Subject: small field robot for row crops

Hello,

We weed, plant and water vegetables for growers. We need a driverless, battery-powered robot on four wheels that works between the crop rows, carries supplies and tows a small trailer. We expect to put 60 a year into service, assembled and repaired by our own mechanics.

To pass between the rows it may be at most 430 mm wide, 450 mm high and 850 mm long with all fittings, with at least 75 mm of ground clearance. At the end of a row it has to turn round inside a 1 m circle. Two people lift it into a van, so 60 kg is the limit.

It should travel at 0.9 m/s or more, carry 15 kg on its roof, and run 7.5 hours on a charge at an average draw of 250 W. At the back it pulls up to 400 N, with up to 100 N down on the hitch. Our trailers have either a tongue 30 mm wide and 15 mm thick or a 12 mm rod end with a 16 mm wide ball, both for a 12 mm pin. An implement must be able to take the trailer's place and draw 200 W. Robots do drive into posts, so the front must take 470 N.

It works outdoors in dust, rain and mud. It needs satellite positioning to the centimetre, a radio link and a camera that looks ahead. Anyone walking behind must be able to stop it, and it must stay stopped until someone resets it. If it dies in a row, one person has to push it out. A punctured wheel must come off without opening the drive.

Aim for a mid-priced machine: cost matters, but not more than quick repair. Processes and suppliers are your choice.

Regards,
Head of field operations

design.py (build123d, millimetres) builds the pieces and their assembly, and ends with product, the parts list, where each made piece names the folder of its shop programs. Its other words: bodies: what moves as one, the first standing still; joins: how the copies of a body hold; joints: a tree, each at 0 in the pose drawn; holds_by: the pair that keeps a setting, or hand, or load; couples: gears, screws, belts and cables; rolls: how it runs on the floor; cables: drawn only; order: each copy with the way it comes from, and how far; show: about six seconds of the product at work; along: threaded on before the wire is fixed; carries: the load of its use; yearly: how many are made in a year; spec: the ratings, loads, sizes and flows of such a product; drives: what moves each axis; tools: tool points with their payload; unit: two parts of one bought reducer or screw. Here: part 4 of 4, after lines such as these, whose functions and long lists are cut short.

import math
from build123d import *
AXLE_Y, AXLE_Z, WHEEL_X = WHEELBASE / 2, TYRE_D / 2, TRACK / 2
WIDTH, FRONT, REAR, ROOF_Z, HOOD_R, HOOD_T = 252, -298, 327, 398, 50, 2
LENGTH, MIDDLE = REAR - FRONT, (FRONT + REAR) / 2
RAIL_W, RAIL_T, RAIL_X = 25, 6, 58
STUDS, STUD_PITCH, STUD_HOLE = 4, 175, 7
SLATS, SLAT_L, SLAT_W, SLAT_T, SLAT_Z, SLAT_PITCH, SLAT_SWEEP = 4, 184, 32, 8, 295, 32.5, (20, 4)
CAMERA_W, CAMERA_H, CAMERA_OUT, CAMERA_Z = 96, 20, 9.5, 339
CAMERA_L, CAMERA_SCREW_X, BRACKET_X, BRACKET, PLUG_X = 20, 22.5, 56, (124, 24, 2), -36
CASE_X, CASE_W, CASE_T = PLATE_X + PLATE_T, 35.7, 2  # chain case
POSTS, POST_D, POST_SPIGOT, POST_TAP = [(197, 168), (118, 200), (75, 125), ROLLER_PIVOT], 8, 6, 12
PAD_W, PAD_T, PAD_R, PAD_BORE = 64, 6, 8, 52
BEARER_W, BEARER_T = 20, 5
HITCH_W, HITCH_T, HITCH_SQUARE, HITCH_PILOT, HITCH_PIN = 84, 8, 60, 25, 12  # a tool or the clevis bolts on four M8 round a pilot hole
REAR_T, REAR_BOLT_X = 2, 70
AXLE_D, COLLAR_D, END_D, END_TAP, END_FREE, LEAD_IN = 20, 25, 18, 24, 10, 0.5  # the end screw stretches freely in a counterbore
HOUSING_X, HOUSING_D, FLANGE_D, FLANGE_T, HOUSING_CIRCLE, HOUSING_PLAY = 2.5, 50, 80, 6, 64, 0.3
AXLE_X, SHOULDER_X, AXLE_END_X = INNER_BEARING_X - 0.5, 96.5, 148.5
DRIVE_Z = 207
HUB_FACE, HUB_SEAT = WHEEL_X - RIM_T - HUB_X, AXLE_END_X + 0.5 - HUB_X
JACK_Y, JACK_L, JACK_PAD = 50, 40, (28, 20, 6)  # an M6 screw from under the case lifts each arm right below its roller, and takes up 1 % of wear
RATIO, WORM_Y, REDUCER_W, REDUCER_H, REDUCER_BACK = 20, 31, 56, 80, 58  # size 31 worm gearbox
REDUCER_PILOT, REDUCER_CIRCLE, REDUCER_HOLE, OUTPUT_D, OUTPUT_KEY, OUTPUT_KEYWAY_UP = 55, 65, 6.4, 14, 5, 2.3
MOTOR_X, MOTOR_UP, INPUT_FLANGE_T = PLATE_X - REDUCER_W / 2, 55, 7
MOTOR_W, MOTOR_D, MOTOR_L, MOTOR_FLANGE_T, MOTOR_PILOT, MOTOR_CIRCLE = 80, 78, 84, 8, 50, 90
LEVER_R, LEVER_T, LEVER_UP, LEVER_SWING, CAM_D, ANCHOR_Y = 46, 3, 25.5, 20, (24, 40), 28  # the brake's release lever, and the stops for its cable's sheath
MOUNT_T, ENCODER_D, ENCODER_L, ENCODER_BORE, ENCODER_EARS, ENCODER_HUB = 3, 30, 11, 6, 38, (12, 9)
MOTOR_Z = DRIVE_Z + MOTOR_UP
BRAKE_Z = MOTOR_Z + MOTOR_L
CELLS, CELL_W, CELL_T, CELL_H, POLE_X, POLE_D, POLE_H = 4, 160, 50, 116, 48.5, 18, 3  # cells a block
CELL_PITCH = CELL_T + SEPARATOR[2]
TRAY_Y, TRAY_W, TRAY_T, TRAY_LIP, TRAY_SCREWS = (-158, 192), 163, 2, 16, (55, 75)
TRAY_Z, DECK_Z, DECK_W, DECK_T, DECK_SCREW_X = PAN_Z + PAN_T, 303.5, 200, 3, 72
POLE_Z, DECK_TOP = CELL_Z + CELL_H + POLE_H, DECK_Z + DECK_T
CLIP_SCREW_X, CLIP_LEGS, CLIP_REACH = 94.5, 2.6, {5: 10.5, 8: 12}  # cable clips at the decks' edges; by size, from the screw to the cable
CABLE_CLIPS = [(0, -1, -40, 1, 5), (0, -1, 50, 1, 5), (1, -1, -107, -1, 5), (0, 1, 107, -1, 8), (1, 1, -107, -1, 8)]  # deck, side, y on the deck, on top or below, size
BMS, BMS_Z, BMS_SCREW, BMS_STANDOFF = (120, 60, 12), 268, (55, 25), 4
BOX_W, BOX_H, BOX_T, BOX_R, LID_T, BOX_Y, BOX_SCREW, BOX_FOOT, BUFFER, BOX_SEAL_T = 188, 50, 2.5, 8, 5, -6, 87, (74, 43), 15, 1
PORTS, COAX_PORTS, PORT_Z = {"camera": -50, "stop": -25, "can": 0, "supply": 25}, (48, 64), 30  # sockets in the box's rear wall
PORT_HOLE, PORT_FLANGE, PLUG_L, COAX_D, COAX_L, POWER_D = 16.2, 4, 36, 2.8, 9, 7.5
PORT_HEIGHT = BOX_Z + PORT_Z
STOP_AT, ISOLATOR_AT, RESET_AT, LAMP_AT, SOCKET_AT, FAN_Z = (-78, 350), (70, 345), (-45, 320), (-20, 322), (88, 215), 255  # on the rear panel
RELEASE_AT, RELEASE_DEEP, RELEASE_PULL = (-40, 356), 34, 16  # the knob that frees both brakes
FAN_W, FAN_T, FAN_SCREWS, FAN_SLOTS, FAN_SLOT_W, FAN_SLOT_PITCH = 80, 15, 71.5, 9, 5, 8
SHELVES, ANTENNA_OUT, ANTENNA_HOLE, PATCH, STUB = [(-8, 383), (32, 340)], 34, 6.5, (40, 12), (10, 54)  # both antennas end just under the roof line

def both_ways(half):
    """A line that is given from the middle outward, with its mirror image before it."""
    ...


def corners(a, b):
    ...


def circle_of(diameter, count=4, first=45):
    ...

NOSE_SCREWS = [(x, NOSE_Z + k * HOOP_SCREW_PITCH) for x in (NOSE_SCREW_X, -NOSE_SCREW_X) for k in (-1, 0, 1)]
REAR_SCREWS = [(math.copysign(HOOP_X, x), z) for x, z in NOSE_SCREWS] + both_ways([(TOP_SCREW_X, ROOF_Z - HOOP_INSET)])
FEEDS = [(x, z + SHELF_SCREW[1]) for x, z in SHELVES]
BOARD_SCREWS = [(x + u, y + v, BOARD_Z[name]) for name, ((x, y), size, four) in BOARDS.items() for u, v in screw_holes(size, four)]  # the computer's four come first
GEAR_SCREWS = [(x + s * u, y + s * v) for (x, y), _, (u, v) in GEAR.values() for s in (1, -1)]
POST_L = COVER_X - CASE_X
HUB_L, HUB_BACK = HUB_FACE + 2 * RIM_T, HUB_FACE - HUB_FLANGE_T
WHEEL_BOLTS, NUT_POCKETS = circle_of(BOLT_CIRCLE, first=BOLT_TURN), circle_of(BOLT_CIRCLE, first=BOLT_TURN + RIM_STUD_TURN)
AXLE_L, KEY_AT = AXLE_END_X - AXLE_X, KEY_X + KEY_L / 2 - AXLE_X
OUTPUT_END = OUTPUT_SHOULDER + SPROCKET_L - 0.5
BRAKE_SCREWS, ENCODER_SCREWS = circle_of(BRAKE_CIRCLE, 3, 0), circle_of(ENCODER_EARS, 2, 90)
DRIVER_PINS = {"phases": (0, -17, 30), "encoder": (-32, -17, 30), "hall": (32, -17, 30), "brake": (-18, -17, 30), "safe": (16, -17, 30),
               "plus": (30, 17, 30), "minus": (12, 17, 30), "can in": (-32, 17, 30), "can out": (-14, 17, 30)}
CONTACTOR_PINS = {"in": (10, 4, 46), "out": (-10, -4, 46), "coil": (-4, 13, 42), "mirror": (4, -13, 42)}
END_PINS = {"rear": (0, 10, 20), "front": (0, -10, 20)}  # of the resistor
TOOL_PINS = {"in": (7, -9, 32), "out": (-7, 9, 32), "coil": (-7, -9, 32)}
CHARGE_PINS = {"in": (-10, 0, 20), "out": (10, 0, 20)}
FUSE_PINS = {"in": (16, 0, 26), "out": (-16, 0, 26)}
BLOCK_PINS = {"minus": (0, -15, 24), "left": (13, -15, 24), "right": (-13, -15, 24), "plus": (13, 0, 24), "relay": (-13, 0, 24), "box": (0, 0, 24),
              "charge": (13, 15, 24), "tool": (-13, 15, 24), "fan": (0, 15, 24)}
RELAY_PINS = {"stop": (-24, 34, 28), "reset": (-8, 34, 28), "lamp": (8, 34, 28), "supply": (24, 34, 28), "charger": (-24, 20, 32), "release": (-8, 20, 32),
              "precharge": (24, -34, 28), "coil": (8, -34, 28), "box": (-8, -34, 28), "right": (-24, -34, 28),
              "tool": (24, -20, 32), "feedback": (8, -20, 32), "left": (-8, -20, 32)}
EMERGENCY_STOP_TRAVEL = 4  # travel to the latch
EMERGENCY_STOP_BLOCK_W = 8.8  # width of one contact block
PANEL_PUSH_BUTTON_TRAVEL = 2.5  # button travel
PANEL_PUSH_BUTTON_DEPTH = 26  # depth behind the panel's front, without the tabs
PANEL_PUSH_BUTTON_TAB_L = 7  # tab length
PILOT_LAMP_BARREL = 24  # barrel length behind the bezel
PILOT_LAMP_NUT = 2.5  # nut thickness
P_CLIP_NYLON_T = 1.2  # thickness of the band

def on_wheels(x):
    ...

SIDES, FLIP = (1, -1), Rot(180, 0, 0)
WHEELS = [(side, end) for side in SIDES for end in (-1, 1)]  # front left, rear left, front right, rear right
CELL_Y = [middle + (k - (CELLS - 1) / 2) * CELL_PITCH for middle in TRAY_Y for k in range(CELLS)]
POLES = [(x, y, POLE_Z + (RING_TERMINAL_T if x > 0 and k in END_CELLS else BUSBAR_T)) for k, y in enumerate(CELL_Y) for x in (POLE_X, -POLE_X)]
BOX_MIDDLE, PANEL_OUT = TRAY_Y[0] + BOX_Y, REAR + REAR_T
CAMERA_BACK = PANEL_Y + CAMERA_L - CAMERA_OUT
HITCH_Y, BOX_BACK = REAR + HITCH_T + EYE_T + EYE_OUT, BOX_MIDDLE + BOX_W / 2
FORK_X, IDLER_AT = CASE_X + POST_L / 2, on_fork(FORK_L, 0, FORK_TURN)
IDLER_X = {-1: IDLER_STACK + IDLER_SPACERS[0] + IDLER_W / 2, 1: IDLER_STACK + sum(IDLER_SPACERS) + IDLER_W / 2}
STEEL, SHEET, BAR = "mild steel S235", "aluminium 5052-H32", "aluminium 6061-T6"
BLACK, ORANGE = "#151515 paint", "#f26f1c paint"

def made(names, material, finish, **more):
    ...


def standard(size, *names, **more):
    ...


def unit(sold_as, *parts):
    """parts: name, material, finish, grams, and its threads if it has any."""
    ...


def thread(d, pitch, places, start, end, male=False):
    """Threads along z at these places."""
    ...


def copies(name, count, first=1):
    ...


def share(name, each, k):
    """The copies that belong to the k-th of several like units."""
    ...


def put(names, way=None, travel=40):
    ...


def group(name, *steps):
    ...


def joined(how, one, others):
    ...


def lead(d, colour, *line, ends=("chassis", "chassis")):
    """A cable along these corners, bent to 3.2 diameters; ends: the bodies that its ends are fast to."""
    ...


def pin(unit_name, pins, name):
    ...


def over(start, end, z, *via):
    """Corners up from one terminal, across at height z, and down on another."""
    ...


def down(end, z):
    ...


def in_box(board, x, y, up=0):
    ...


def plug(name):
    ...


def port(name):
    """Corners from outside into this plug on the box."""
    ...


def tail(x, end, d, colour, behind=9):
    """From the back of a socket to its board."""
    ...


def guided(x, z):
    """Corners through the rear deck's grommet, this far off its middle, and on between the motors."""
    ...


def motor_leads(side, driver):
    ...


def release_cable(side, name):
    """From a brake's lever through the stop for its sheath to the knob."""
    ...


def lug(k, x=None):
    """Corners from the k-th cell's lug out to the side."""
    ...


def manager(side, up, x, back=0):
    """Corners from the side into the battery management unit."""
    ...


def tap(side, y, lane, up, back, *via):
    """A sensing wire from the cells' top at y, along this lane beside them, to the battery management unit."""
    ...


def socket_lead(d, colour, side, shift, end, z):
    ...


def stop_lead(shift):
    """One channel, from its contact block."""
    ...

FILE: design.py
def antenna_leads(k, end, x_guide, z_guide):
    """From the antenna to the rear panel, on to the box, and inside it to its module."""
    (x, z), low, y, port_x, over_plugs = SHELVES[k], FEEDS[k][1], PANEL_OUT + ANTENNA_OUT, COAX_PORTS[k], PORT_HEIGHT + 7 + 3.5 * k
    return [lead(COAX_D, "black", (x, y, z - 9), (x, y, low), (x, PANEL_OUT + COAX_L, low)),
            lead(COAX_D, "black", (x, PANEL_OUT - COAX_L, low), (x, 306, low), (x, 306, 391), (x_guide + 2 * k, 250, 391), (x_guide + 2 * k, 122, 391), *guided(x_guide, z_guide),
                 (x_guide + 8, -6 + 3 * k, over_plugs), (port_x, -16 + 3 * k, over_plugs), (port_x, -44, PORT_HEIGHT), (port_x, BOX_BACK + COAX_L, PORT_HEIGHT)),
            tail(port_x, end, COAX_D, "black", COAX_L)]


CLIP_X, POWER_X = (CLIP_SCREW_X + CLIP_REACH[d] for d in (5, 8))
UNDER_DECK, OVER_DECK, POWER_Z = DECK_Z - P_CLIP_NYLON_T - 5 / 2, DECK_TOP + P_CLIP_NYLON_T + 5 / 2, DECK_Z - P_CLIP_NYLON_T - 8 / 2
BOW_X = 117  # the battery's plus lead is not yet fused: it runs out level, and bends up clear of the deck's edge
DATA_Z, SENSE_Z, CLIP_RUN = UNDER_DECK + 0.9, UNDER_DECK - 1.3, (124, 60)  # the manager's CAN lead shares a clip with two sensing wires
ISOLATOR_STUDS = [(ISOLATOR_AT[0] + x, PANEL_OUT - 42, ISOLATOR_AT[1] + 8) for x in (-9, 9)]
FUSED, LIVE, SWITCHED = pin("fuse", FUSE_PINS, "out"), pin("contactor", CONTACTOR_PINS, "in"), pin("contactor", CONTACTOR_PINS, "out")
USB_Y = CAMERA_BACK + 7
ABOVE, BELOW, AHEAD, BEHIND = [0, 0, 1], [0, 0, -1], [0, -1, 0], [0, 1, 0]
SIDE_NAMES, WHEEL_NAMES = ["left", "right"], ["front left wheel", "rear left wheel", "front right wheel", "rear right wheel"]
IDLER_NAMES = [name.replace("wheel", "idler") for name in WHEEL_NAMES]
CENTRE, COVER_POSTS = [(0, 0)], 2 * len(POSTS)
PORT_THREADS = thread(16, 1.5, CENTRE, 0, -9, True) + thread(12, 1, CENTRE, PORT_FLANGE, PORT_FLANGE + 9, True)


def side_weldment(k, side):
    out, inward = [side, 0, 0], [-side, 0, 0]
    return group(f"side {k}", put(f"Side plate-{k}"), put(share("Axle pad", 2, k), inward), put(share("Cover post", COVER_POSTS, k), out),
                 put(f"Case roof-{k}", out), put(f"Case floor-{k}", out), put(share("Jack pad", 2, k), out))


def axle_steps(k, side):
    out, inward = [side, 0, 0], [-side, 0, 0]
    return [group(f"shaft {k}", put(f"Axle-{k}"), put([f"Bearing inner ring-{k}", f"Bearing outer ring-{k}"], out, 90), put([f"Bearing inner ring-{k + 4}", f"Bearing outer ring-{k + 4}"], inward)),
            group(f"axle {k}", put(f"Bearing housing-{k}"), put(f"Shaft seal-{k}", inward, 100), put(f"@shaft {k}", inward, 160), put(f"Circlip-{k}", inward), put(f"End cap-{k}", inward),
                  put(f"Seal sleeve-{k}", out, 80), put(f"Axle key-{k}", list(on_wheels(0)[k - 1].x_axis.direction))),
            put(f"@axle {k}", out, 140), put(share("Housing screw", 4, k), out, 60)]


def drive_steps(k, side):
    out = [side, 0, 0]
    return [{"put": [f"Reducer housing-{k}", f"Reducer worm-{k}", f"Reducer output-{k}"], "path": [[-4 * side, 0, 0], [0, 0, 10], [-32 * side, 0, 0], [0, 0, 110]]},
            put(share("Reducer screw", 4, k), out, 60)]


def motor_steps(k, side):
    out = [side, 0, 0]
    return [put([f"Motor case-{k}", f"Motor stator-{k}", f"Motor rotor-{k}"], ABOVE), put(share("Motor screw", 4, k), ABOVE, 140),
            put([f"Brake body-{k}", f"Brake disc-{k}", f"Brake lever-{k}"], ABOVE, 60), put(f"Encoder plate-{k}", ABOVE), put(share("Brake screw", 3, k), ABOVE, 60),
            put(f"Encoder hub-{k}", ABOVE), put(f"Encoder set screw-{k}", out), put(f"Encoder body-{k}", ABOVE), put(share("Encoder screw", 2, k), ABOVE),
            group(f"chains {k}", put(f"Double pinion-{k}"), put(share("Sprocket", 2, k), out, 70), *[{"put": [chain], "in_place": "wound"} for chain in share("Chain", 2, k)]),
            put(f"@chains {k}", out, 70), put(f"Pinion washer-{k}", out), put(f"Pinion screw-{k}", out),  # the endless chains are hung on their wheels, and slide on with them
            *[step for n in (2 * k - 1, 2 * k) for step in (
                group(f"idler {n}", put(f"Roller arm-{n}"), put([f"Idler core-{n}", f"Idler ring-{n}"], ABOVE), put(f"Short spacer-{n}", ABOVE), put(f"Long spacer-{n}", ABOVE), put(f"Idler pin-{n}", out)),
                put(f"@idler {n}", out, 70))],
            *[step for n in (2 * k - 1, 2 * k) for step in (group(f"jack {n}", put(f"Jack screw-{n}"), put(f"Jack nut-{n}", ABOVE)), put(f"@jack {n}", BELOW, 25))],
            group(f"cover {k}", put(f"Chain cover-{k}"), put(f"Cover gasket-{k}", [-side, 0, 0]), put(share("Window plug", 2, k), out)),
            put(f"@cover {k}", out), put(share("Cover screw", COVER_POSTS, k), out)]


def wheel_steps(k, side):
    out, inward = [side, 0, 0], [-side, 0, 0]
    return [group(f"hub {k}", put(f"Hub-{k}"), put(share("Wheel bolt", 4, k), inward, 60), put(f"V-ring-{k}", inward)),
            put(f"@hub {k}", out, 60), put(f"Axle washer-{k}", out, 50), put(f"Lock washer-{k}", out, 50), put(f"Axle screw-{k}", out, 60),
            group(f"rim {k}", put(f"Outer rim-{k}"), put(share("Rim stud", 4, k), out)),
            group(f"wheel {k}", put(f"Inner rim-{k}"), put([f"Tyre-{k}", f"Inner tube-{k}"], out, 70), put(f"@rim {k}", out), put(share("Rim nut", 4, k), inward)),
            put(f"@wheel {k}", out, 60), put(share("Wheel nut", 4, k), out), put(f"Hub cap-{k}", out)]


def clip_steps(deck_number):
    clips = copies("Cable clip", 3) + copies("Power clip", 2)
    return [put(name, [0, 0, way * up]) for k, (clip, (on, _, _, up, _)) in enumerate(zip(clips, CABLE_CLIPS), 1) if on == deck_number
            for name, way in ((clip, 1), (f"Clip screw-{k}", 1), (f"Clip nut-{k}", -1))]


def tray_steps(k):
    return [step for n, side in ((k, 1), (k + 2, -1)) for step in (put(f"Tray side-{n}", [side, 0, 0]), put(f"Side pad-{n}", [-side, 0, 0], 20))]


def wheel_body(k):
    names = ["Axle", "Seal sleeve", "Axle key", "Sprocket", "Hub", "V-ring", "Inner rim", "Outer rim", "Tyre", "Inner tube", "Axle washer", "Lock washer", "Axle screw", "Hub cap", "Bearing inner ring"]
    return [f"{name}-{k}" for name in names] + [f"Bearing inner ring-{k + 4}"] + [copy for name in ("Wheel bolt", "Wheel nut", "Rim stud", "Rim nut") for copy in share(name, 4, k)]


EACH_SIDE, EACH_WHEEL = list(enumerate(SIDES, 1)), [(k, side) for k, (side, _) in enumerate(WHEELS, 1)]
# A laden turn on the spot asks 13 to 17.5 N m of each gearbox. The motor gives 19 there, and with the driver at its limit 30, or 20 from rest.
MOTOR_NM, MOTOR_PEAK_NM, MOTOR_RPM, WORM_EFFICIENCY = 1.27, 2, 3000, 0.75

product = {
    "name": "Four-wheel skid-steer field robot",
    "yearly": 60,
    "pieces": {
        **made(["Side plate", "Axle tube", "Case roof", "Case floor", "Front tube", "Rear tube", "Front outrigger", "Rear outrigger", "Tube cap", "Tube spacer", "Clevis plate", "Hitch eye", "Chain cover"], STEEL, BLACK),
        **made(["Bumper arm", "Bumper"], "structural steel S355", BLACK),
        **made(["Jack pad"], STEEL, BLACK, threads=thread(6, 1, [(CASE_W / 2, 0)], 0, JACK_PAD[2])),
        **made(["Axle pad"], STEEL, BLACK, threads=thread(6, 1, circle_of(HOUSING_CIRCLE), 0, PAD_T)),
        **made(["Cover post"], STEEL, BLACK, threads=thread(4, 0.7, CENTRE, POST_L, POST_L - POST_TAP)),
        **made(["Floor bearer"], STEEL, BLACK, threads=thread(5, 0.8, both_ways([(TRAY_SCREWS[0], 0)]), -BEARER_T / 2, BEARER_T / 2)),
        **made(["Hitch plate"], STEEL, BLACK, threads=thread(8, 1.25, corners(HITCH_SQUARE / 2, HITCH_SQUARE / 2), 0, HITCH_T)),
        **made(["Encoder plate"], STEEL, "zinc steel", threads=thread(3, 0.5, ENCODER_SCREWS, 0, MOUNT_T)),
        **made(["Axle washer", "Roller arm"], STEEL, "zinc steel"),
        **made(["Axle"], "steel C45", "zinc steel", threads=thread(6, 1, CENTRE, AXLE_L - END_FREE, AXLE_L - END_TAP)),
        **made(["Sprocket", "Double pinion", "Seal sleeve"], "steel C45", "blackened steel"),
        **made(["Bearing housing", "Roof rail", "Rail eye"], BAR, BLACK),
        **made(["Hub"], BAR, BLACK, threads=thread(8, 1.25, WHEEL_BOLTS, HUB_BACK, HUB_FACE)),
        **made(["Floor pad"], "ABS", "black plastic"),  # rigid: it keeps the cells off the screws' heads
        **made(["Hood", "Front hoop", "Rear hoop"], SHEET, ORANGE),
        **made(["Inner rim", "Outer rim", "Belly pan", "Rear panel", "Antenna bracket"], SHEET, BLACK),
        **made(["Front tray", "Rear tray", "Tray side", "Front deck", "Rear deck", "Board carrier", "Camera bracket"], SHEET, "aluminium"),
        **made(["Nose"], "PA12", ORANGE),
        **made(["Front panel", "Fan cowl"], "PA12", "#0c0c0c plastic"),
        **made(["Slat"], "PA12", "#2a2a2a plastic"),

        **made(["Cover gasket", "Rear gasket", "Side pad", "End pad", "Top pad"], "foam", "dark grey foam"),  # closed-cell EPDM
        **made(["Air filter", "Fan filter"], "foam", "black foam"),  # open-cell polyurethane, 20 pores an inch, which air passes
        **made(["Separator", "Pole guard"], "PET", "white plastic"),
        **made(["Busbar"], "copper", "tin"),
        **made(["Control board"], "FR4", "green plastic"),

        **unit("brushless motor 24 V 400 W 3000 rpm 1.27 N m, 80 frame, Hall sensors, thermistor, two shaft ends",
               ("Motor case", "aluminium", "black paint", 480, thread(3, 0.5, BRAKE_SCREWS, MOTOR_L, MOTOR_L - 8)),
               ("Motor stator", "steel", "copper", 880), ("Motor rotor", "steel", "steel", 620)),
        **unit("worm gearbox reducer size 31, heavy series, 20:1, 27 N m at 1400 rpm, 1800 N overhung, with 14 mm output shaft",
               ("Reducer housing", "aluminium", "#4a6f9c paint", 700, thread(6, 1, circle_of(REDUCER_CIRCLE), REDUCER_W / 2, REDUCER_W / 2 - 11)
                + thread(6, 1, circle_of(REDUCER_CIRCLE), -REDUCER_W / 2, 11 - REDUCER_W / 2)
                + [{"male": False, "d": 5, "pitch": 0.8, "from": [WORM_Y + x, MOTOR_UP, z], "to": [WORM_Y + x, MOTOR_UP - INPUT_FLANGE_T, z]} for x, z in circle_of(MOTOR_CIRCLE)]),
               ("Reducer worm", "steel", "steel", 150), ("Reducer output", "steel", "bronze", 500, thread(5, 0.8, CENTRE, OUTPUT_END, OUTPUT_END - 14))),
        **unit("spring-applied brake 1 N m, 24 V, bore 8, 56 x 32, flange, with release lever",
               ("Brake body", STEEL, "zinc steel", 400), ("Brake disc", "steel", "blackened steel", 25), ("Brake lever", "steel", "zinc steel", 23)),
        **unit("locking pull control 16 mm for two Bowden cables, stroke 16, with switch",
               ("Release body", "brass", "nickel", 35, thread(16, 1, CENTRE, 0, -12, True)), ("Release knob", "PA6", "blue plastic", 10), ("Release nut", "brass", "nickel", 2.4, thread(16, 1, CENTRE, 0, 3))),
        **unit("track roller bearing NATR 6 PP, 6 x 19 x 12, sealed", ("Idler core", "steel", "steel", 5), ("Idler ring", "steel", "steel", 16)),
        **unit("hardened dowel pin 6 m6 x 36, steel, DIN 6325", ("Idler pin", "steel", "steel", 8)),
        **unit("round spacer M6 x 6, bore 6.2, outside 10, steel", ("Short spacer", "steel", "zinc steel", 2.3)),
        **unit("round spacer M6 x 14, bore 6.2, outside 10, steel", ("Long spacer", "steel", "zinc steel", 5.3)),
        **unit("incremental kit encoder 1024 lines, 5 V, bore 6", ("Encoder body", "PA6", "black plastic", 12),
               ("Encoder hub", "aluminium", "aluminium", 3, [{"male": False, "d": 3, "pitch": 0.5, "from": [ENCODER_HUB[0] / 2, 0, ENCODER_HUB[1] / 2], "to": [ENCODER_BORE / 2, 0, ENCODER_HUB[1] / 2]}])),
        **unit("roller chain 06B-1, simplex, 56 pitches, riveted endless", ("Chain", "steel", "grey steel", 218)),
        **unit("lug tyre 261 x 61 with inner tube and TR87 valve, for a 5 inch split rim, 1 bar", ("Tyre", "rubber NR", "#262626 rubber", 760), ("Inner tube", "rubber", "black rubber", 130)),
        **unit("rotary shaft seal 28 x 38 x 7, type AS, nbr", ("Shaft seal", "rubber NBR", "black rubber", 8)),
        **unit("end cap seal 42 x 7, nbr", ("End cap", "rubber NBR", "black rubber", 12)),
        **unit("V-ring seal VA 32, nbr", ("V-ring", "rubber NBR", "black rubber", 3)),
        **unit("bore circlip DIN 472 42 x 1.75, groove 44.5 x 1.85", ("Circlip", "spring steel", "blackened steel", 5.4)),
        **unit("parallel key DIN 6885 A 6 x 6 x 45", ("Axle key", "steel C45", "steel", 12)),
        **standard("snap-in plug 25 mm, flat head 30", "Hub cap", material="LDPE", finish="black plastic", grams=2, flexible=True),
        **unit("clevis pin ISO2341 B 12 x 35, 3.2 mm cross hole, zinc-plated", ("Hitch pin", "free-cutting steel", "zinc steel", 40)),
        **standard("R-clip 2.5 mm, for 9 to 13 mm pin, DIN11024, zinc-plated", "Hitch clip", material="spring steel", finish="zinc steel", grams=4.1, flexible=True),
        **unit("countersunk shaft end washer M5, 22 x 3.5", ("Pinion washer", "steel", "blackened steel", 9)),
        **unit("large washer ISO 7093 M5 x 15", ("Rail washer", "stainless steel 304", "stainless steel", 1.2)),
        **unit("wedge-lock washer pair M6, 6.5 x 10.8 x 1.8", ("Lock washer", "steel", "zinc steel", 0.7)),
        **unit("weld stud M5 x 12, ISO 13918 PT, aluminium", ("Rail stud", SHEET, "aluminium", 0.7, thread(5, 0.8, CENTRE, 1, 12, True))),
        **unit("LiFePO4 prismatic cell 3.2 V 100 Ah, 160 x 50 x 116", ("Cell", "aluminium", "#1f5fbf plastic", 1950, thread(6, 1, both_ways([(POLE_X, 0)]), CELL_H + POLE_H, CELL_H + POLE_H - 8))),
        **unit("tube lug 16 mm2, M6, with shrink sleeve", ("Cable lug", "copper", "tin", 7), ("Lug sleeve", "PVC", "black plastic", 0.4)),
        **unit("battery management unit 8S LiFePO4 100 A, with protection, balancing, thermistor and isolated, terminated CAN", ("Battery manager", "aluminium", "red paint", 160)),
        **unit("brushless motor driver 24 V 20 A, 30 A peak, CAN, encoder input, brake output, safe torque off", ("Motor driver", "aluminium", "black paint", 180)),
        **unit("DC contactor 100 A with mirror contact, coil 12 to 36 V", ("Contactor", "PA6-GF30", "black plastic", 150)),
        **unit("precharge resistor 22 ohm 10 W, aluminium case", ("Precharge resistor", "aluminium", "gold", 15)),
        **unit("MIDI fuse holder with fuse 80 A 32 V", ("Main fuse", "PA6-GF30", "red plastic", 45)),
        **unit("fused relay 30 A with blade fuse 10 A 32 V, coil 24 V", ("Tool relay", "PA6-GF30", "black plastic", 45)),
        **unit("blade fuse holder with fuse 25 A 32 V", ("Charge fuse", "PA6-GF30", "black plastic", 15)),
        **unit("blade fuse block, four ways with minus bus, 32 V 100 A", ("Fuse block", "PA6-GF30", "black plastic", 70)),
        **unit("safety relay 12 to 36 V, two channels, manual reset, feedback loop, 6 A, with an on-delayed contact", ("Safety relay", "PA6", "yellow plastic", 150)),
        **unit("die-cast enclosure 188 x 188 x 55 with sealed lid, IP66, drilled",
               ("Electronics box", "aluminium", "light grey paint", 480, thread(4, 0.7, corners(BOX_SCREW, BOX_SCREW), BOX_H, BOX_H - 12)), ("Box lid", "aluminium", "light grey paint", 250)),
        **unit("rubber buffer mount 15 x 15 M4, two studs 10 mm",
               ("Rubber mount", "rubber NR", "black rubber", 8.2, thread(4, 0.7, CENTRE, 0, -10, True) + thread(4, 0.7, CENTRE, BUFFER, BUFFER + 10, True))),
        **unit("bonded seal M4, 4.1 x 7 x 1, nitrile", ("Stud seal", "steel", "zinc steel", 0.2)),
        **unit("panel socket M12, keyed, M16 x 1.5 in the wall, with leads, IP67", ("Box socket", "brass", "nickel", 18, PORT_THREADS)),
        **unit("panel socket M12 for USB 3, M16 x 1.5 in the wall, with lead, IP67", ("USB socket", "brass", "nickel", 18, PORT_THREADS)),
        **unit("cable plug M12, keyed, with shielding metal shell, IP67", ("Box plug", "brass", "nickel", 22, thread(12, 1, CENTRE, 0, 9))),
        **unit("SMA bulkhead coupler, sealed", ("Feed-through", "brass", "gold", 4, thread(6, 0.75, CENTRE, 0, -COAX_L, True))),
        **unit("locknut M16 x 1.5, nylon", ("Port nut", "PA6", "light grey plastic", 1.3, thread(16, 1.5, CENTRE, 0, 5))),
        **unit("embedded vision computer 12 V 15 W on carrier 100 x 79, with heat spreader", ("Computer", "FR4", "dark grey plastic", 175)),
        **unit("thermal gap pad 70 x 46 x 2, 3 W/m K, self-adhesive", ("Gap pad", "silicone", "light blue rubber", 17)),
        **unit("DC-DC converter module 24 V to 12 V 30 W", ("Converter", "FR4", "green plastic", 35)),
        **unit("RTK satellite receiver module 5 V", ("RTK receiver", "FR4", "red plastic", 15)),
        **unit("radio modem module 868 MHz 5 V", ("Radio modem", "FR4", "blue plastic", 12)),
        **unit("stereo depth camera 96 x 20, USB 3, 5 V",
               ("Camera", "aluminium", "#101010 paint", 70, thread(3, 0.5, both_ways([(CAMERA_SCREW_X, 0)]), 0, 6)), ("Camera lens", "glass", "#5f8a88 plastic", 1)),
        **unit("emergency stop button 16 mm, 30 mm head, twist release, 2 NC",
               ("Stop button body", "PA6", "yellow plastic", 5, thread(16, 1, CENTRE, -9.5, -0.5, True)), ("Stop button head", "PA6", "red plastic", 6),
               ("Stop button nut", "PA6", "grey plastic", 1.5, thread(16, 1, CENTRE, -5.9, -REAR_T)), ("Stop button contacts", "PA6", "grey plastic", 5)),
        **unit("battery isolator switch 100 A 32 V, 22 mm, with key",
               ("Isolator", "PA6-GF30", "red plastic", 85, thread(22, 1.5, CENTRE, 0, 12, True)), ("Isolator nut", "PA6-GF30", "black plastic", 4, thread(22, 1.5, CENTRE, 0, 4))),
        **unit("panel push button 16 mm, momentary, flush, 3 A",
               ("Reset button body", "stainless steel 304", "stainless steel", 13.7, thread(16, 1, CENTRE, 0, -15, True)), ("Reset button", "stainless steel 304", "stainless steel", 2.3),
               ("Reset button nut", "brass", "nickel", 2.4, thread(16, 1, CENTRE, -REAR_T, -REAR_T - 3))),
        **unit("panel indicator lamp 12 mm, LED, 24 V DC, green",
               ("Lamp bezel", "brass", "nickel", 11.8, thread(12, 1, CENTRE, 0, -22, True)), ("Lamp lens", "PC", "green plastic", 0.2),
               ("Lamp nut", "brass", "nickel", 1.7, thread(12, 1, CENTRE, -REAR_T, -REAR_T - PILOT_LAMP_NUT))),
        **unit("circular panel socket 20 mm, 4 female contacts, 25 A, IP67", ("Charge socket", "zinc", "nickel", 21, thread(20, 1, CENTRE, -REAR_T, 11, True))),
        **unit("circular panel socket 20 mm, 3 female contacts, 15 A, IP67", ("Tool socket", "zinc", "nickel", 21, thread(20, 1, CENTRE, -REAR_T, 11, True))),
        **unit("panel nut M20 x 1", ("Socket nut", "brass", "nickel", 2.4, thread(20, 1, CENTRE, 0, 2))),
        **unit("screw cap M20 x 1 for a panel socket", ("Socket cap", "PA6", "black plastic", 2, thread(20, 1, CENTRE, 4, 11))),
        **unit("axial fan 80 x 80 x 15, 24 V (12 to 30 V) 2.4 W, 50 m3/h", ("Fan", "PBT-GF30", "black plastic", 60)),
        **unit("patch satellite antenna 40 x 12, two bands, with its own ground plane, bulkhead plug", ("Satellite antenna", "ASA", "black plastic", 45, thread(6, 0.75, CENTRE, 0, -9, True))),
        **unit("stub antenna 868 MHz, bulkhead plug", ("Radio antenna", "TPU", "black plastic", 9, thread(6, 0.75, CENTRE, 0, -9, True))),
        **standard("panel nut M6 x 0.75", "Antenna nut", "Feed-through nut", material="brass", finish="nickel", grams=0.5, threads=thread(6, 0.75, CENTRE, 0, 2)),
        **standard("nylon P-clip 5 mm, 10 wide, M4, black", "Cable clip", material="PA6", finish="black plastic", grams=0.6, flexible=True),
        **standard("nylon P-clip 8 mm, 10 wide, M4, black", "Power clip", material="PA6", finish="black plastic", grams=0.8, flexible=True),
        **standard("rubber grommet, blind, for a 20 mm hole, 1.5 mm panel", "Window plug", material="rubber NBR", finish="black rubber", grams=1.3, flexible=True),
        **standard("rubber grommet 20 x 15 with flanges of 24, for a 3 mm panel", "Deck grommet", material="rubber", finish="black rubber", grams=1.9, flexible=True),

        **standard("BEARING 6004", "Bearing inner ring", "Bearing outer ring"),
        **standard("ISO4026 M3x3", "Encoder set screw"),
        **standard("ISO7380 M3x5", "Manager screw"),
        **standard("ISO7380 M3x6", "Encoder screw", "Board screw", "Camera screw"),
        **standard("ISO7380 M4x8", "Deck screw", "Switchgear screw", "Rear screw"),
        **standard("ISO7380 M4x10", "Cover screw", "Shelf screw"),
        **standard("ISO7380 M4x12", "Lid screw", "Cowl screw", "Clip screw", "Nose screw"),
        **standard("ISO7380 M4x25", "Fan screw"),
        **standard("ISO7380 M5x10", "Tray screw"),
        **standard("ISO10642 M5x16", "Pinion screw"),
        **standard("ISO7380 M5x35", "Panel bolt", "Hood screw"),
        **standard("ISO7380 M6x10", "Pole screw"),
        **standard("ISO7380 M6x12", "Reducer screw"),
        **standard("ISO7380 M6x30", "Axle screw"),
        **standard("ISO4762 M3x40", "Brake screw"),
        **standard("ISO4762 M5x16", "Motor screw"),
        **standard("ISO10642 M6x16", "Housing screw"),
        **standard("ISO4017 M6x40", "Jack screw", finish="blackened steel"),
        **standard("ISO4032 M4", "Carrier nut"),
        **standard("ISO4032 M6", "Jack nut", finish="blackened steel"),
        **standard("ISO4017 M8x20", "Wheel bolt", finish="blackened steel"),
        **standard("ISO4017 M8x16", "Clevis bolt", finish="blackened steel"),
        **standard("STUD M5x12", "Rim stud", finish=BLACK),
        **standard("ISO4032 M8", "Wheel nut", finish="blackened steel"),
        **standard("ISO10511 M4", "Mount nut", "Fan nut", "Cowl nut", "Clip nut", "Shelf nut"),
        **standard("ISO7040 M5", "Panel nut", "Rail nut", "Rim nut"),
        **standard("ISO7089 M5", "Spacer washer"),
        **standard("CLINCH M4", "Tray nut", "Switchgear nut"),
        **standard("CLINCH M5", "Foot nut"),
        **standard("STANDOFF M3x4", "Tray standoff"),
        **standard("STANDOFF M3x8", "Board standoff"),
        **standard("STANDOFF M3x14", "Computer standoff"),
        **standard("STANDOFF M4x5", "Hoop standoff"),
        **standard("INSERT M4x8", "Nose insert"),
        **standard("TAPPING 3.5x13", "Slat screw"),
        **standard("TAPPING 2.9x9.5", "Bracket screw"),
    },
    # Each roller arm swings on its post, and its jack screw sets the chain's slack from under the case; chains, arms and jacks are fixed as set when new
    "bodies": {
        "chassis": ["Side plate-1"],
        **{f"{name} pinion": [f"{piece}-{k}" for piece in ("Reducer output", "Double pinion", "Pinion washer", "Pinion screw")] for k, name in enumerate(SIDE_NAMES, 1)},
        **{f"{name} rotor": [f"{piece}-{k}" for piece in ("Motor rotor", "Reducer worm", "Brake disc", "Encoder hub", "Encoder set screw")] for k, name in enumerate(SIDE_NAMES, 1)},
        **{name: wheel_body(k) for k, name in enumerate(WHEEL_NAMES, 1)},
        **{name: [f"Idler ring-{k}"] for k, name in enumerate(IDLER_NAMES, 1)},
        **{f"{name} brake lever": [f"Brake lever-{k}"] for k, name in enumerate(SIDE_NAMES, 1)},
        "release knob": ["Release knob-1"],
        "stop button": ["Stop button head-1"],
        "reset button": ["Reset button-1"],
    },
    "joins": [
        # The frame is MIG welded, the hoops and the trays' sides TIG stitched, the rails' eyes TIG welded, and the studs shot on by capacitor discharge.
        # Machine screws that have no lock nut or lock washer go in with medium thread locker, the jack screws with thread sealant, and the belly pan's edge is caulked
        *[join for k in (1, 2) for join in [
            *joined("weld", f"Side plate-{k}", [*share("Axle pad", 2, k), *share("Cover post", COVER_POSTS, k), *share("Jack pad", 2, k), f"Case roof-{k}", f"Case floor-{k}", "Front tube-1", "Rear tube-1", *copies("Floor bearer", 4)]),
            *joined("weld", f"Case roof-{k}", [f"Case floor-{k}", f"Front outrigger-{k}", f"Rear outrigger-{k}"]),
            *joined("weld", f"Front outrigger-{k}", ["Front tube-1", f"Tube cap-{k}", f"Tube spacer-{k}"]),
            *joined("weld", f"Rear outrigger-{k}", ["Rear tube-1", f"Tube cap-{k + 2}", f"Tube spacer-{k + 2}"]),
            *joined("weld", f"Axle tube-{k}", [f"Axle pad-{k}", f"Axle pad-{k + 2}"]),
            *joined("weld", f"Bumper arm-{k}", ["Front tube-1", "Bumper-1"]),
            *joined("weld", f"Hitch eye-{k}", "Clevis plate-1"),
            *joined("weld", f"Roof rail-{k}", share("Rail stud", STUDS, k) + share("Rail eye", 2, k)),
            *joined("glue", "Hood-1", f"Roof rail-{k}"),  # a bed of sealant, which shuts the studs' holes
            *joined("glue", "Rear panel-1", f"Antenna bracket-{k}"),  # likewise
            *joined("rests", f"Pole guard-{k}", [f"Pole screw-{n + 2 * CELLS * (k - 1)}" for n in (2, 3, 5, 8)]),
            *joined("glue", f"Chain cover-{k}", f"Cover gasket-{k}"),
            *joined("weld", ["Front tray-1", "Rear tray-1"][k - 1], [f"Tray side-{k}", f"Tray side-{k + 2}"]),
            *joined("glue", ["Front tray-1", "Rear tray-1"][k - 1], f"Floor pad-{k}"),
            *joined("snap", f"Chain cover-{k}", share("Window plug", 2, k))]],
        *[join for k in range(1, 5) for join in [
            *joined("press", f"Bearing housing-{k}", [f"Shaft seal-{k}", f"End cap-{k}"]),
            *joined("snap", f"Bearing housing-{k}", f"Circlip-{k}"),
            *joined("press", f"Axle-{k}", [f"Bearing inner ring-{k}", f"Bearing inner ring-{k + 4}"]),
            *joined("press", f"Hub-{k}", f"V-ring-{k}"),
            *joined("press", f"Outer rim-{k}", share("Rim stud", 4, k)),
            *joined("press", f"Idler pin-{k}", [f"Roller arm-{k}", f"Idler core-{k}"]),
            *joined("glue", f"Tray side-{k}", f"Side pad-{k}"),
            *joined("snap", f"Hub-{k}", f"Hub cap-{k}"),
            *joined("press", f"Tyre-{k}", [f"Inner rim-{k}", f"Outer rim-{k}"])]],  # the air presses the beads on
        *joined("weld", "Rear tube-1", ["Hitch plate-1", *copies("Tube spacer", 2, 5)]),
        *joined("weld", "Hood-1", ["Front hoop-1", "Rear hoop-1"]),
        *joined("snap", "Hitch pin-1", "Hitch clip-1"),
        *joined("rests", "Hitch pin-1", "Hitch eye-1"),
        *joined("press", "Front tray-1", share("Tray nut", 4, 1) + copies("Tray standoff", 4)),
        *joined("press", "Rear tray-1", share("Tray nut", 4, 2)),
        *joined("press", "Rear deck-1", copies("Switchgear nut", len(GEAR_SCREWS))),
        *joined("press", "Board carrier-1", copies("Computer standoff", 4) + copies("Board standoff", len(BOARD_SCREWS) - 4)),
        *joined("press", "Front hoop-1", share("Foot nut", 2, 1)),
        *joined("press", "Rear hoop-1", share("Foot nut", 2, 2) + copies("Hoop standoff", len(REAR_SCREWS))),
        *joined("press", "Nose-1", copies("Nose insert", len(NOSE_SCREWS))),  # melted in
        *joined("press", "Front panel-1", "Air filter-1"),
        *joined("glue", "Lamp bezel-1", "Lamp lens-1"),  # potted, as sold
        *joined("snap", "Rear deck-1", "Deck grommet-1"),
        *joined("glue", "Front tray-1", share("End pad", 2, 1)),
        *joined("glue", "Rear tray-1", share("End pad", 2, 2)),
        *[[f"Cell-{k}", f"Separator-{k - k // CELLS}", "glue"] for k in range(1, 2 * CELLS) if k % CELLS],
        *joined("glue", "Front deck-1", share("Top pad", 2, 1)),
        *joined("glue", "Rear deck-1", share("Top pad", 2, 2)),
        *joined("glue", "Board carrier-1", "Gap pad-1"),
        *joined("glue", "Rear hoop-1", "Rear gasket-1"),
    ],
    "joints": [
        *[{"name": f"{name} drive", "type": "hinge", "on": "chassis", "moves": f"{name} pinion", "at": [side * SHOULDER_X, 0, DRIVE_Z], "axis": [1, 0, 0]} for name, side in zip(SIDE_NAMES, SIDES)],
        *[{"name": f"{name} motor", "type": "hinge", "on": "chassis", "moves": f"{name} rotor", "at": [side * MOTOR_X, WORM_Y, MOTOR_Z], "axis": [0, 0, 1]} for name, side in zip(SIDE_NAMES, SIDES)],
        *[{"name": name, "type": "hinge", "on": "chassis", "moves": name, "at": [side * WHEEL_X, end * AXLE_Y, AXLE_Z], "axis": [1, 0, 0]} for name, (side, end) in zip(WHEEL_NAMES, WHEELS)],
        *[{"name": name, "type": "slide", "on": "chassis", "moves": name, "at": [x, PANEL_OUT, z], "axis": AHEAD, "range": [0, travel]}
          for name, (x, z), travel in (("stop button", STOP_AT, EMERGENCY_STOP_TRAVEL), ("reset button", RESET_AT, PANEL_PUSH_BUTTON_TRAVEL))],
        *[{"name": name, "type": "hinge", "on": "chassis", "moves": name, "at": [side * IDLER_X[end], end * IDLER_AT.X, IDLER_AT.Y], "axis": [1, 0, 0]} for name, (side, end) in zip(IDLER_NAMES, WHEELS)],
        {"name": "brake release", "type": "slide", "on": "chassis", "moves": "release knob", "at": [RELEASE_AT[0], PANEL_OUT, RELEASE_AT[1]], "axis": BEHIND, "range": [0, RELEASE_PULL],
         "holds_by": ["Release knob-1", "Release body-1"]},
        *[{"name": f"{name} brake lever", "type": "hinge", "on": "chassis", "moves": f"{name} brake lever", "at": [side * MOTOR_X, WORM_Y, BRAKE_Z + LEVER_UP], "axis": [0, 0, -side],
           "range": [0, LEVER_SWING]} for name, side in zip(SIDE_NAMES, SIDES)],
    ],
    "couples": [
        *[{"follows": f"{name} motor", "drive": f"{name} drive", "ratio": RATIO, "between": [f"Reducer worm-{k}", f"Reducer output-{k}"], "unit": True} for k, name in enumerate(SIDE_NAMES, 1)],
        *[{"follows": name, "drive": f"{SIDE_NAMES[k > 2]} drive", "between": [f"Sprocket-{k}", f"Double pinion-{1 + (k > 2)}"], "belt": f"Chain-{k}"} for k, name in enumerate(WHEEL_NAMES, 1)],  # 12 teeth to 24
        *[{"follows": name, "drive": f"{SIDE_NAMES[k > 2]} drive", "between": [f"Idler ring-{k}", f"Double pinion-{1 + (k > 2)}"], "belt": f"Chain-{k}", "crossed": True} for k, name in enumerate(IDLER_NAMES, 1)],
        *[{"follows": f"{name} brake lever", "drive": "brake release", "ratio": LEVER_SWING / RELEASE_PULL, "cable": True} for name in SIDE_NAMES],
    ],
    "drives": [{"joint": f"{name} drive", "by": [f"Motor stator-{k}", f"Motor rotor-{k}"], "rated": round(MOTOR_NM * RATIO * WORM_EFFICIENCY), "peak": MOTOR_PEAK_NM * RATIO * WORM_EFFICIENCY,
                "speed": MOTOR_RPM * 6 / RATIO, "brake": True} for k, name in enumerate(SIDE_NAMES, 1)],
    "rolls": {"along": AHEAD, "wheels": [[name, f"Tyre-{k}"] for k, name in enumerate(WHEEL_NAMES, 1)], "driven_by": WHEEL_NAMES[0]},  # all four are driven, and the sides' difference steers
    "tools": [{"on": "Roof rail-1", "at": [0, MIDDLE, ROOF_Z + RAIL_T], "payload_kg": 15}],  # on both rails
    "carries": [{"on": copies("Roof rail", 2), "newtons": 150}],
    # Battery rail, 25.6 V: eight cells in series, 16 mm2, 80 A fuse. Minus: 100 A battery manager, then the fuse block's 100 A minus bus. Plus: main fuse, isolator, contactor.
    # It carries 52 A with everything at its rating and 73 A at peak: two drivers 19 A each (30 A peak), tool 10 A, brakes and service rail 3 A.
    # The manager senses every cell and the warmest one's temperature; each sensing wire has a ring with a fusible link under its pole screw
    # Charging, 29.2 V, 20 A: from the socket through a 25 A fuse to the battery's side of the isolator, so the robot charges with the key out.
    # The charger's plug bridges two more contacts, which drops the control board's enable relay: the robot can't drive off on its lead.
    # Drive rail, 25.6 V, behind the contactor, 6 mm2: each driver feeds its motor (3 x 2.5 mm2, 30 A peak) and reads its Hall sensors, thermistor and encoder.
    # The CAN bus runs on from the right driver and ends in the manager, which reports the cells' temperature, charge and current limits.
    # Field work takes 250 W on average; the drivers cut back when a motor or a cell runs warm.
    # Tool rail, 25.6 V, 10 A: from the drive rail through the fused tool relay. Its coil has plus only once the contactor is shut, and minus only on the control board's command.
    # Service rail, 25.6 V, from the fuse block: fused 3 A for the electronics box, 3 A for the safety relay with both brakes (0.4 A each), and 1 A for the fan.
    # In the box: the converter gives the computer 12 V, 2.5 A; the computer gives camera and RTK receiver 5 V by USB; the control board makes 5 V and 3.3 V for itself and the modem.
    # The control board commands both drivers by CAN, and stops kicking its watchdog on a stop by radio or after a second without the link.
    # The safety relay takes both contacts of the stop button, the reset button, the board's enable relay and the release knob's switch; it resets only if the contactor's mirror contact shows it open.
    # Once reset, it lights the lamp, charges the drivers through the resistor, and half a second later feeds the contactor's coil.
    # A stop opens two ways: the contactor, and each driver's safe lead, which carries its torque-off input and the only supply of its brake.
    "cables": [
        lead(POWER_D, "red", *lug(CELLS - 1), *[(POWER_X, CELL_Y[k], POWER_Z) for k in (CELLS - 1, CELLS)], *lug(CELLS)),
        lead(POWER_D, "black", *lug(0, 110), *manager(1, -6, 110)),
        lead(POWER_D, "black", *reversed(manager(1, -15, 116)), (116, 218, BMS_Z - 15), (116, 218, 366), *down(pin("fuse block", BLOCK_PINS, "minus"), 366)),
        lead(POWER_D, "red", *lug(2 * CELLS - 1, BOW_X), (BOW_X, 234, 333), pin("fuse", FUSE_PINS, "in")),
        lead(POWER_D, "red", *reversed(down(FUSED, 360)), ISOLATOR_STUDS[0]),
        lead(POWER_D, "red", ISOLATOR_STUDS[1], LIVE),
        lead(5, "red", *over(SWITCHED, pin("left driver", DRIVER_PINS, "plus"), 370)),
        lead(5, "red", *over(SWITCHED, pin("right driver", DRIVER_PINS, "plus"), 378)),
        lead(5, "black", *over(pin("fuse block", BLOCK_PINS, "left"), pin("left driver", DRIVER_PINS, "minus"), 353)),
        lead(5, "black", *over(pin("fuse block", BLOCK_PINS, "right"), pin("right driver", DRIVER_PINS, "minus"), 358)),
        lead(5, "red", *over(LIVE, pin("fuse block", BLOCK_PINS, "plus"), 384)),
        lead(2.5, "red", *over(pin("relay", RELAY_PINS, "precharge"), pin("resistor", END_PINS, "rear"), 345)),
        lead(2.5, "red", *over(SWITCHED, pin("resistor", END_PINS, "front"), 362)),
        lead(3.5, "red", *over(SWITCHED, pin("tool relay", TOOL_PINS, "in"), 370)),
        socket_lead(3.5, "red", -1, -3, pin("tool relay", TOOL_PINS, "out"), 372), socket_lead(3.5, "black", -1, 3, pin("fuse block", BLOCK_PINS, "tool"), 377),
        lead(3.5, "red", *over(FUSED, pin("charge fuse", CHARGE_PINS, "in"), 344)),
        socket_lead(3.5, "red", 1, -5, pin("charge fuse", CHARGE_PINS, "out"), 342), socket_lead(3.5, "black", 1, 0, pin("fuse block", BLOCK_PINS, "charge"), 377),
        socket_lead(3, "grey", 1, 5, pin("relay", RELAY_PINS, "charger"), 382),
        *motor_leads(1, "left driver"), *motor_leads(-1, "right driver"),
        tap(1, CELL_Y[0] + 6, 100, 22, -1), tap(1, TRAY_Y[0], 98, 20, -3), tap(1, CELL_Y[CELLS - 1] - 6, 96, 17, -1),
        tap(1, TRAY_Y[1], 102, 19, 1), tap(1, CELL_Y[-1] - 6, 104, 22, 3),
        tap(-1, TRAY_Y[0] - CELL_PITCH, 100, 22, -1), tap(-1, TRAY_Y[0] + CELL_PITCH, 98, 20, -3),
        lead(1.6, "grey", (-POLE_X - POLE_D, CELL_Y[CELLS - 1] + 10, POLE_Z - 2), (-96, CELL_Y[CELLS - 1] + 10, POLE_Z - 2), *manager(-1, 17, 96, -1)),
        *[tap(-1, TRAY_Y[1] + end * CELL_PITCH, CLIP_X + end, 20.5 + 1.5 * end, 2 + end, *[(-CLIP_X - end, y, SENSE_Z) for y in (TRAY_Y[1] + end * CELL_PITCH, CLIP_RUN[1])]) for end in (-1, 1)],
        lead(2.5, "black", *over((0, REAR - FAN_T / 2, FAN_Z + FAN_W / 2), pin("fuse block", BLOCK_PINS, "fan"), 345)),
        lead(3.5, "black", *over(pin("fuse block", BLOCK_PINS, "relay"), pin("relay", RELAY_PINS, "supply"), 348)),
        *[stop_lead(side * EMERGENCY_STOP_BLOCK_W / 2) for side in SIDES],
        lead(3, "grey", (RESET_AT[0], PANEL_OUT - PANEL_PUSH_BUTTON_DEPTH - PANEL_PUSH_BUTTON_TAB_L, RESET_AT[1]), (RESET_AT[0], 286, RESET_AT[1]), (-58, 272, 346), *down(pin("relay", RELAY_PINS, "reset"), 346)),
        lead(3, "grey", (LAMP_AT[0], PANEL_OUT - PILOT_LAMP_BARREL, LAMP_AT[1]), (LAMP_AT[0], 292, LAMP_AT[1]), (-30, 278, 346), *down(pin("relay", RELAY_PINS, "lamp"), 346)),
        lead(3, "grey", (RELEASE_AT[0], PANEL_OUT - RELEASE_DEEP, RELEASE_AT[1] - 5), (RELEASE_AT[0], 282, RELEASE_AT[1] - 5), *down(pin("relay", RELAY_PINS, "release"), RELEASE_AT[1] - 5)),
        *[release_cable(side, name) for side, name in zip(SIDES, SIDE_NAMES)],
        lead(3, "yellow", *over(pin("relay", RELAY_PINS, "coil"), pin("contactor", CONTACTOR_PINS, "coil"), 364)),
        lead(3, "yellow", *over(pin("relay", RELAY_PINS, "feedback"), pin("contactor", CONTACTOR_PINS, "mirror"), 384)),
        lead(3, "yellow", *over(pin("relay", RELAY_PINS, "tool"), pin("tool relay", TOOL_PINS, "coil"), 352)),
        lead(4, "yellow", *over(pin("relay", RELAY_PINS, "left"), pin("left driver", DRIVER_PINS, "safe"), 382)),
        lead(4, "yellow", *over(pin("relay", RELAY_PINS, "right"), pin("right driver", DRIVER_PINS, "safe"), 366)),
        lead(5, "black", *reversed(down(pin("fuse block", BLOCK_PINS, "box"), 372)), (4, 226, 372), (4, 205, 355), (4, 170, 355), *guided(3, -3.6), *port("supply")),
        lead(4.5, "violet", *reversed(down(pin("left driver", DRIVER_PINS, "can in"), 362)), (-3, 130, 362), (-3, 108, 347.5), *guided(-2.6, -4), *port("can")),
        lead(4.5, "violet", *over(pin("left driver", DRIVER_PINS, "can out"), pin("right driver", DRIVER_PINS, "can in"), 386, (-23, 126))),
        lead(3, "violet", *over(pin("right driver", DRIVER_PINS, "can out"), (-CLIP_X, CLIP_RUN[0], DATA_Z), 350), (-CLIP_X, CLIP_RUN[1], DATA_Z), *manager(-1, 26, CLIP_X)),
        lead(4.5, "yellow", *reversed(down(pin("relay", RELAY_PINS, "box"), 350)), (-10, 162, 350), (-10, 112, 354), *guided(-4, 2.2), *port("stop")),
        # The camera's cable hangs in a loop, so that the hood can be lifted before it is unplugged.
        lead(5, "blue", (PLUG_X - 5, USB_Y, CAMERA_Z), (-110, USB_Y, CAMERA_Z), (-110, USB_Y, 195), (-110, -234, 195), (-CLIP_X, -234, OVER_DECK), (-CLIP_X, -90, OVER_DECK),
             (-CLIP_X, port("camera")[0][1], PORT_HEIGHT), *port("camera")),
        *antenna_leads(0, in_box("receiver", 8, 16, 6), 3.8, 4.2), *antenna_leads(1, in_box("modem", 18, -6, 6), 6, 0.4),
        lead(4, "blue", (PORTS["camera"], BOX_BACK - 9, PORT_HEIGHT), (PORTS["camera"], BOX_BACK - 24, PORT_HEIGHT), in_box("computer", -22, 60, 11), in_box("computer", -22, 39.5, 11)),
        *[tail(PORTS[name], plug(name), 3, colour) for name, colour in (("supply", "black"), ("can", "violet"), ("stop", "yellow"))],
        lead(3, "red", *over(plug("converter"), in_box("converter", 19, -6, 8), 360)),
        lead(3, "red", *over(in_box("converter", -19, 6, 8), in_box("computer", 44, -15, 8), 360, (44, -238), (20, -243))),
        lead(3, "grey", *over(in_box("receiver", -19, 6, 6), in_box("computer", 44, 8, 8), 359)),
        lead(3, "grey", *over(plug("computer"), in_box("computer", 17, 30, 13), 364)),
        lead(3, "grey", *over(plug("modem"), in_box("modem", -19, 4, 6), 352)),
    ],
    "order": [
        *[side_weldment(k, side) for k, side in EACH_SIDE],
        put("Front tube-1"), *[put(f"@side {k}", BEHIND) for k in (1, 2)], put("Rear tube-1", BEHIND), put(copies("Axle tube", 2), BELOW, 80), put(copies("Floor bearer", 4), ABOVE, 120),
        *[put([f"Front outrigger-{k}", f"Rear outrigger-{k}"], [side, 0, 0]) for k, side in EACH_SIDE], put(copies("Tube cap", 2), AHEAD), put(copies("Tube cap", 2, 3), BEHIND),
        put(copies("Tube spacer", 4), BELOW), put(copies("Tube spacer", 2, 5), BEHIND),
        put(copies("Bumper arm", 2), AHEAD), put("Bumper-1", AHEAD), put("Hitch plate-1", BEHIND),
        *[step for k, side in EACH_WHEEL for step in axle_steps(k, side)],
        put("Belly pan-1", ABOVE, 120),
        *[step for k, side in EACH_SIDE for step in drive_steps(k, side)],
        group("front tray", put("Front tray-1"), *tray_steps(1), put(share("Tray nut", 4, 1), BELOW, 10), put(copies("Tray standoff", 4), AHEAD, 20),
              put("Battery manager-1", BEHIND), put(copies("Manager screw", 4), BEHIND)),
        group("rear tray", put("Rear tray-1"), *tray_steps(2), put(share("Tray nut", 4, 2), BELOW, 10)),
        put(["@front tray", "@rear tray"], ABOVE, 150), put(copies("Tray screw", 8), ABOVE, 160), put(copies("Floor pad", 2), ABOVE, 150),
        put(copies("End pad", 4)[::2], BEHIND), put(copies("End pad", 4)[1::2], AHEAD),
        *[step for k, side in EACH_SIDE for step in motor_steps(k, side)],
        *[group(f"cell {k}", put(f"Cell-{k}"), put(f"Separator-{k - k // CELLS}", BEHIND)) for k in range(1, 2 * CELLS) if k % CELLS],

        *[put(f"@cell {k}" if k % CELLS else f"Cell-{k}", ABOVE, 150) for k in range(1, 2 * CELLS + 1)],
        put(copies("Busbar", 2 * CELLS - 2), ABOVE), put(copies("Cable lug", 4) + copies("Lug sleeve", 4), ABOVE),
        put(copies("Lock washer", len(POLES), 5), ABOVE), put(copies("Pole screw", len(POLES)), ABOVE), put(copies("Pole guard", 2), ABOVE),
        group("carrier", put("Board carrier-1"), put(copies("Computer standoff", 4) + copies("Board standoff", len(BOARD_SCREWS) - 4), BELOW), put("Gap pad-1", ABOVE)),
        group("front deck", put("Front deck-1"), *clip_steps(0), put(copies("Rubber mount", 4), ABOVE), put(copies("Mount nut", 4), BELOW), put(share("Top pad", 2, 1), BELOW),
              put(copies("Stud seal", 4), ABOVE), put("Electronics box-1", ABOVE), put(["USB socket-1", *copies("Box socket", len(PORTS) - 1), *copies("Feed-through", 2)], BEHIND),
              put(copies("Port nut", len(PORTS)) + copies("Feed-through nut", 2), AHEAD, 20), put("@carrier", ABOVE, 60), put(copies("Carrier nut", 4), ABOVE, 60),
              put(["Computer-1", "Control board-1", "Converter-1", "RTK receiver-1", "Radio modem-1"], ABOVE, 60), put(copies("Board screw", len(BOARD_SCREWS)), ABOVE, 60),
              put("Box lid-1", ABOVE), put(copies("Lid screw", 4), ABOVE)),
        group("rear deck", put("Rear deck-1"), *clip_steps(1), put(copies("Switchgear nut", len(GEAR_SCREWS)), BELOW), put(share("Top pad", 2, 2), BELOW), put("Deck grommet-1", AHEAD),
              put([*copies("Motor driver", 2), "Contactor-1", "Precharge resistor-1", "Main fuse-1", "Tool relay-1", "Charge fuse-1", "Fuse block-1", "Safety relay-1"], ABOVE, 60),
              put(copies("Switchgear screw", len(GEAR_SCREWS)), ABOVE, 60)),
        put(["@front deck", "@rear deck"], ABOVE, 120), put(copies("Deck screw", 8), ABOVE, 100), put(copies("Box plug", len(PORTS)), BEHIND, 15),
        group("rear panel", put("Rear panel-1"), put(["Stop button body-1", "Stop button head-1"], BEHIND, 60), put("Stop button nut-1", AHEAD), put("Stop button contacts-1", AHEAD),
              put(["Isolator-1", "Fan-1", "Charge socket-1", "Tool socket-1"], AHEAD), put(["Reset button body-1", "Reset button-1", "Lamp bezel-1", "Lamp lens-1", "Release body-1", "Release knob-1"], BEHIND, 50),
              put(["Isolator nut-1", *copies("Antenna bracket", 2), *copies("Socket nut", 2), *copies("Feed-through", 2, 3)], BEHIND), put(copies("Socket cap", 2), BEHIND),
              put(copies("Fan screw", 4) + copies("Shelf screw", 4), BEHIND), put(["Reset button nut-1", "Lamp nut-1", "Release nut-1", *copies("Feed-through nut", 2, 3), *copies("Fan nut", 4), *copies("Shelf nut", 4)], AHEAD),
              put("Fan filter-1", BEHIND), put("Fan cowl-1", BEHIND), put(copies("Cowl screw", 2), BEHIND), put(copies("Cowl nut", 2), AHEAD),
              put(["Satellite antenna-1", "Radio antenna-1"], ABOVE, 70), put(copies("Antenna nut", 2), BELOW, 12)),
        put("@rear panel", BEHIND, 80), put(copies("Panel bolt", 2), BEHIND, 50), put(copies("Spacer washer", 2, 5), AHEAD, 15), put(copies("Panel nut", 2), AHEAD, 15),
        group("clevis", put("Clevis plate-1"), put(copies("Hitch eye", 2), BEHIND)), put("@clevis", BEHIND), put(copies("Clevis bolt", 4), BEHIND),
        put("Hitch pin-1", ABOVE, 45), put("Hitch clip-1", [-1, 0, 0]),
        *[group(f"rail {k}", put(f"Roof rail-{k}"), put(share("Rail stud", STUDS, k), BELOW), put(share("Rail eye", 2, k), ABOVE)) for k in (1, 2)],
        group("camera", put(["Camera-1", *copies("Camera lens", 2)]), put("Camera bracket-1", BEHIND), put(copies("Camera screw", 2), BEHIND)),
        group("front panel", put("Front panel-1"), put(copies("Slat", SLATS), AHEAD, 50), put(copies("Slat screw", 2 * SLATS), BEHIND), put("Air filter-1", BEHIND),
              put("@camera", BEHIND), put(copies("Bracket screw", 2), BEHIND)),
        group("nose", put("Nose-1"), put(copies("Nose insert", len(NOSE_SCREWS)), BEHIND), put("@front panel", BEHIND, 60)),
        group("front hoop", put("Front hoop-1"), put(share("Foot nut", 2, 1), ABOVE, 10)),
        group("rear hoop", put("Rear hoop-1"), put(share("Foot nut", 2, 2), ABOVE, 10), put(copies("Hoop standoff", len(REAR_SCREWS)), AHEAD)),
        group("hood", put("Hood-1"), put("@front hoop", AHEAD, 60), put("@rear hoop", BEHIND), put("Rear gasket-1", BEHIND),
              put(["@rail 1", "@rail 2"], ABOVE), put(copies("Rail washer", 2 * STUDS), BELOW), put(copies("Rail nut", 2 * STUDS), BELOW),
              put("@nose", AHEAD, 60), put(copies("Nose screw", len(NOSE_SCREWS)), BEHIND)),
        {"put": ["@hood"], "path": [[0, -3, 0], [0, 0, 260]]},  # lowered clear of the rear panel, then slid back onto its gasket
        put(copies("Rear screw", len(REAR_SCREWS)), BEHIND), put(copies("Spacer washer", 4), BELOW), put(copies("Hood screw", 4), BELOW, 50),
        *[step for k, side in EACH_WHEEL for step in wheel_steps(k, side)],
    ],
    "show": [
        {"move": {"left drive": 720, "right drive": 720}, "seconds": 3},
        {"move": {"left drive": 0, "right drive": 0}, "seconds": 3},
    ],
    "spec": {
        "size": [400, 700, 400], "grams": 50000, "volts": 25.6, "watts": 250, "run_hours": 7.5,
        "loads": [{"on": "Hitch pin-1", "newtons": 400, "way": BEHIND}, {"on": "Bumper-1", "newtons": 470, "way": BEHIND},
                  {"on": "Hitch eye-2", "newtons": 100, "way": BELOW},  # a trailer's tongue
                  {"joint": "left drive", "newton_metres": MOTOR_PEAK_NM * RATIO * WORM_EFFICIENCY}],
    },
}
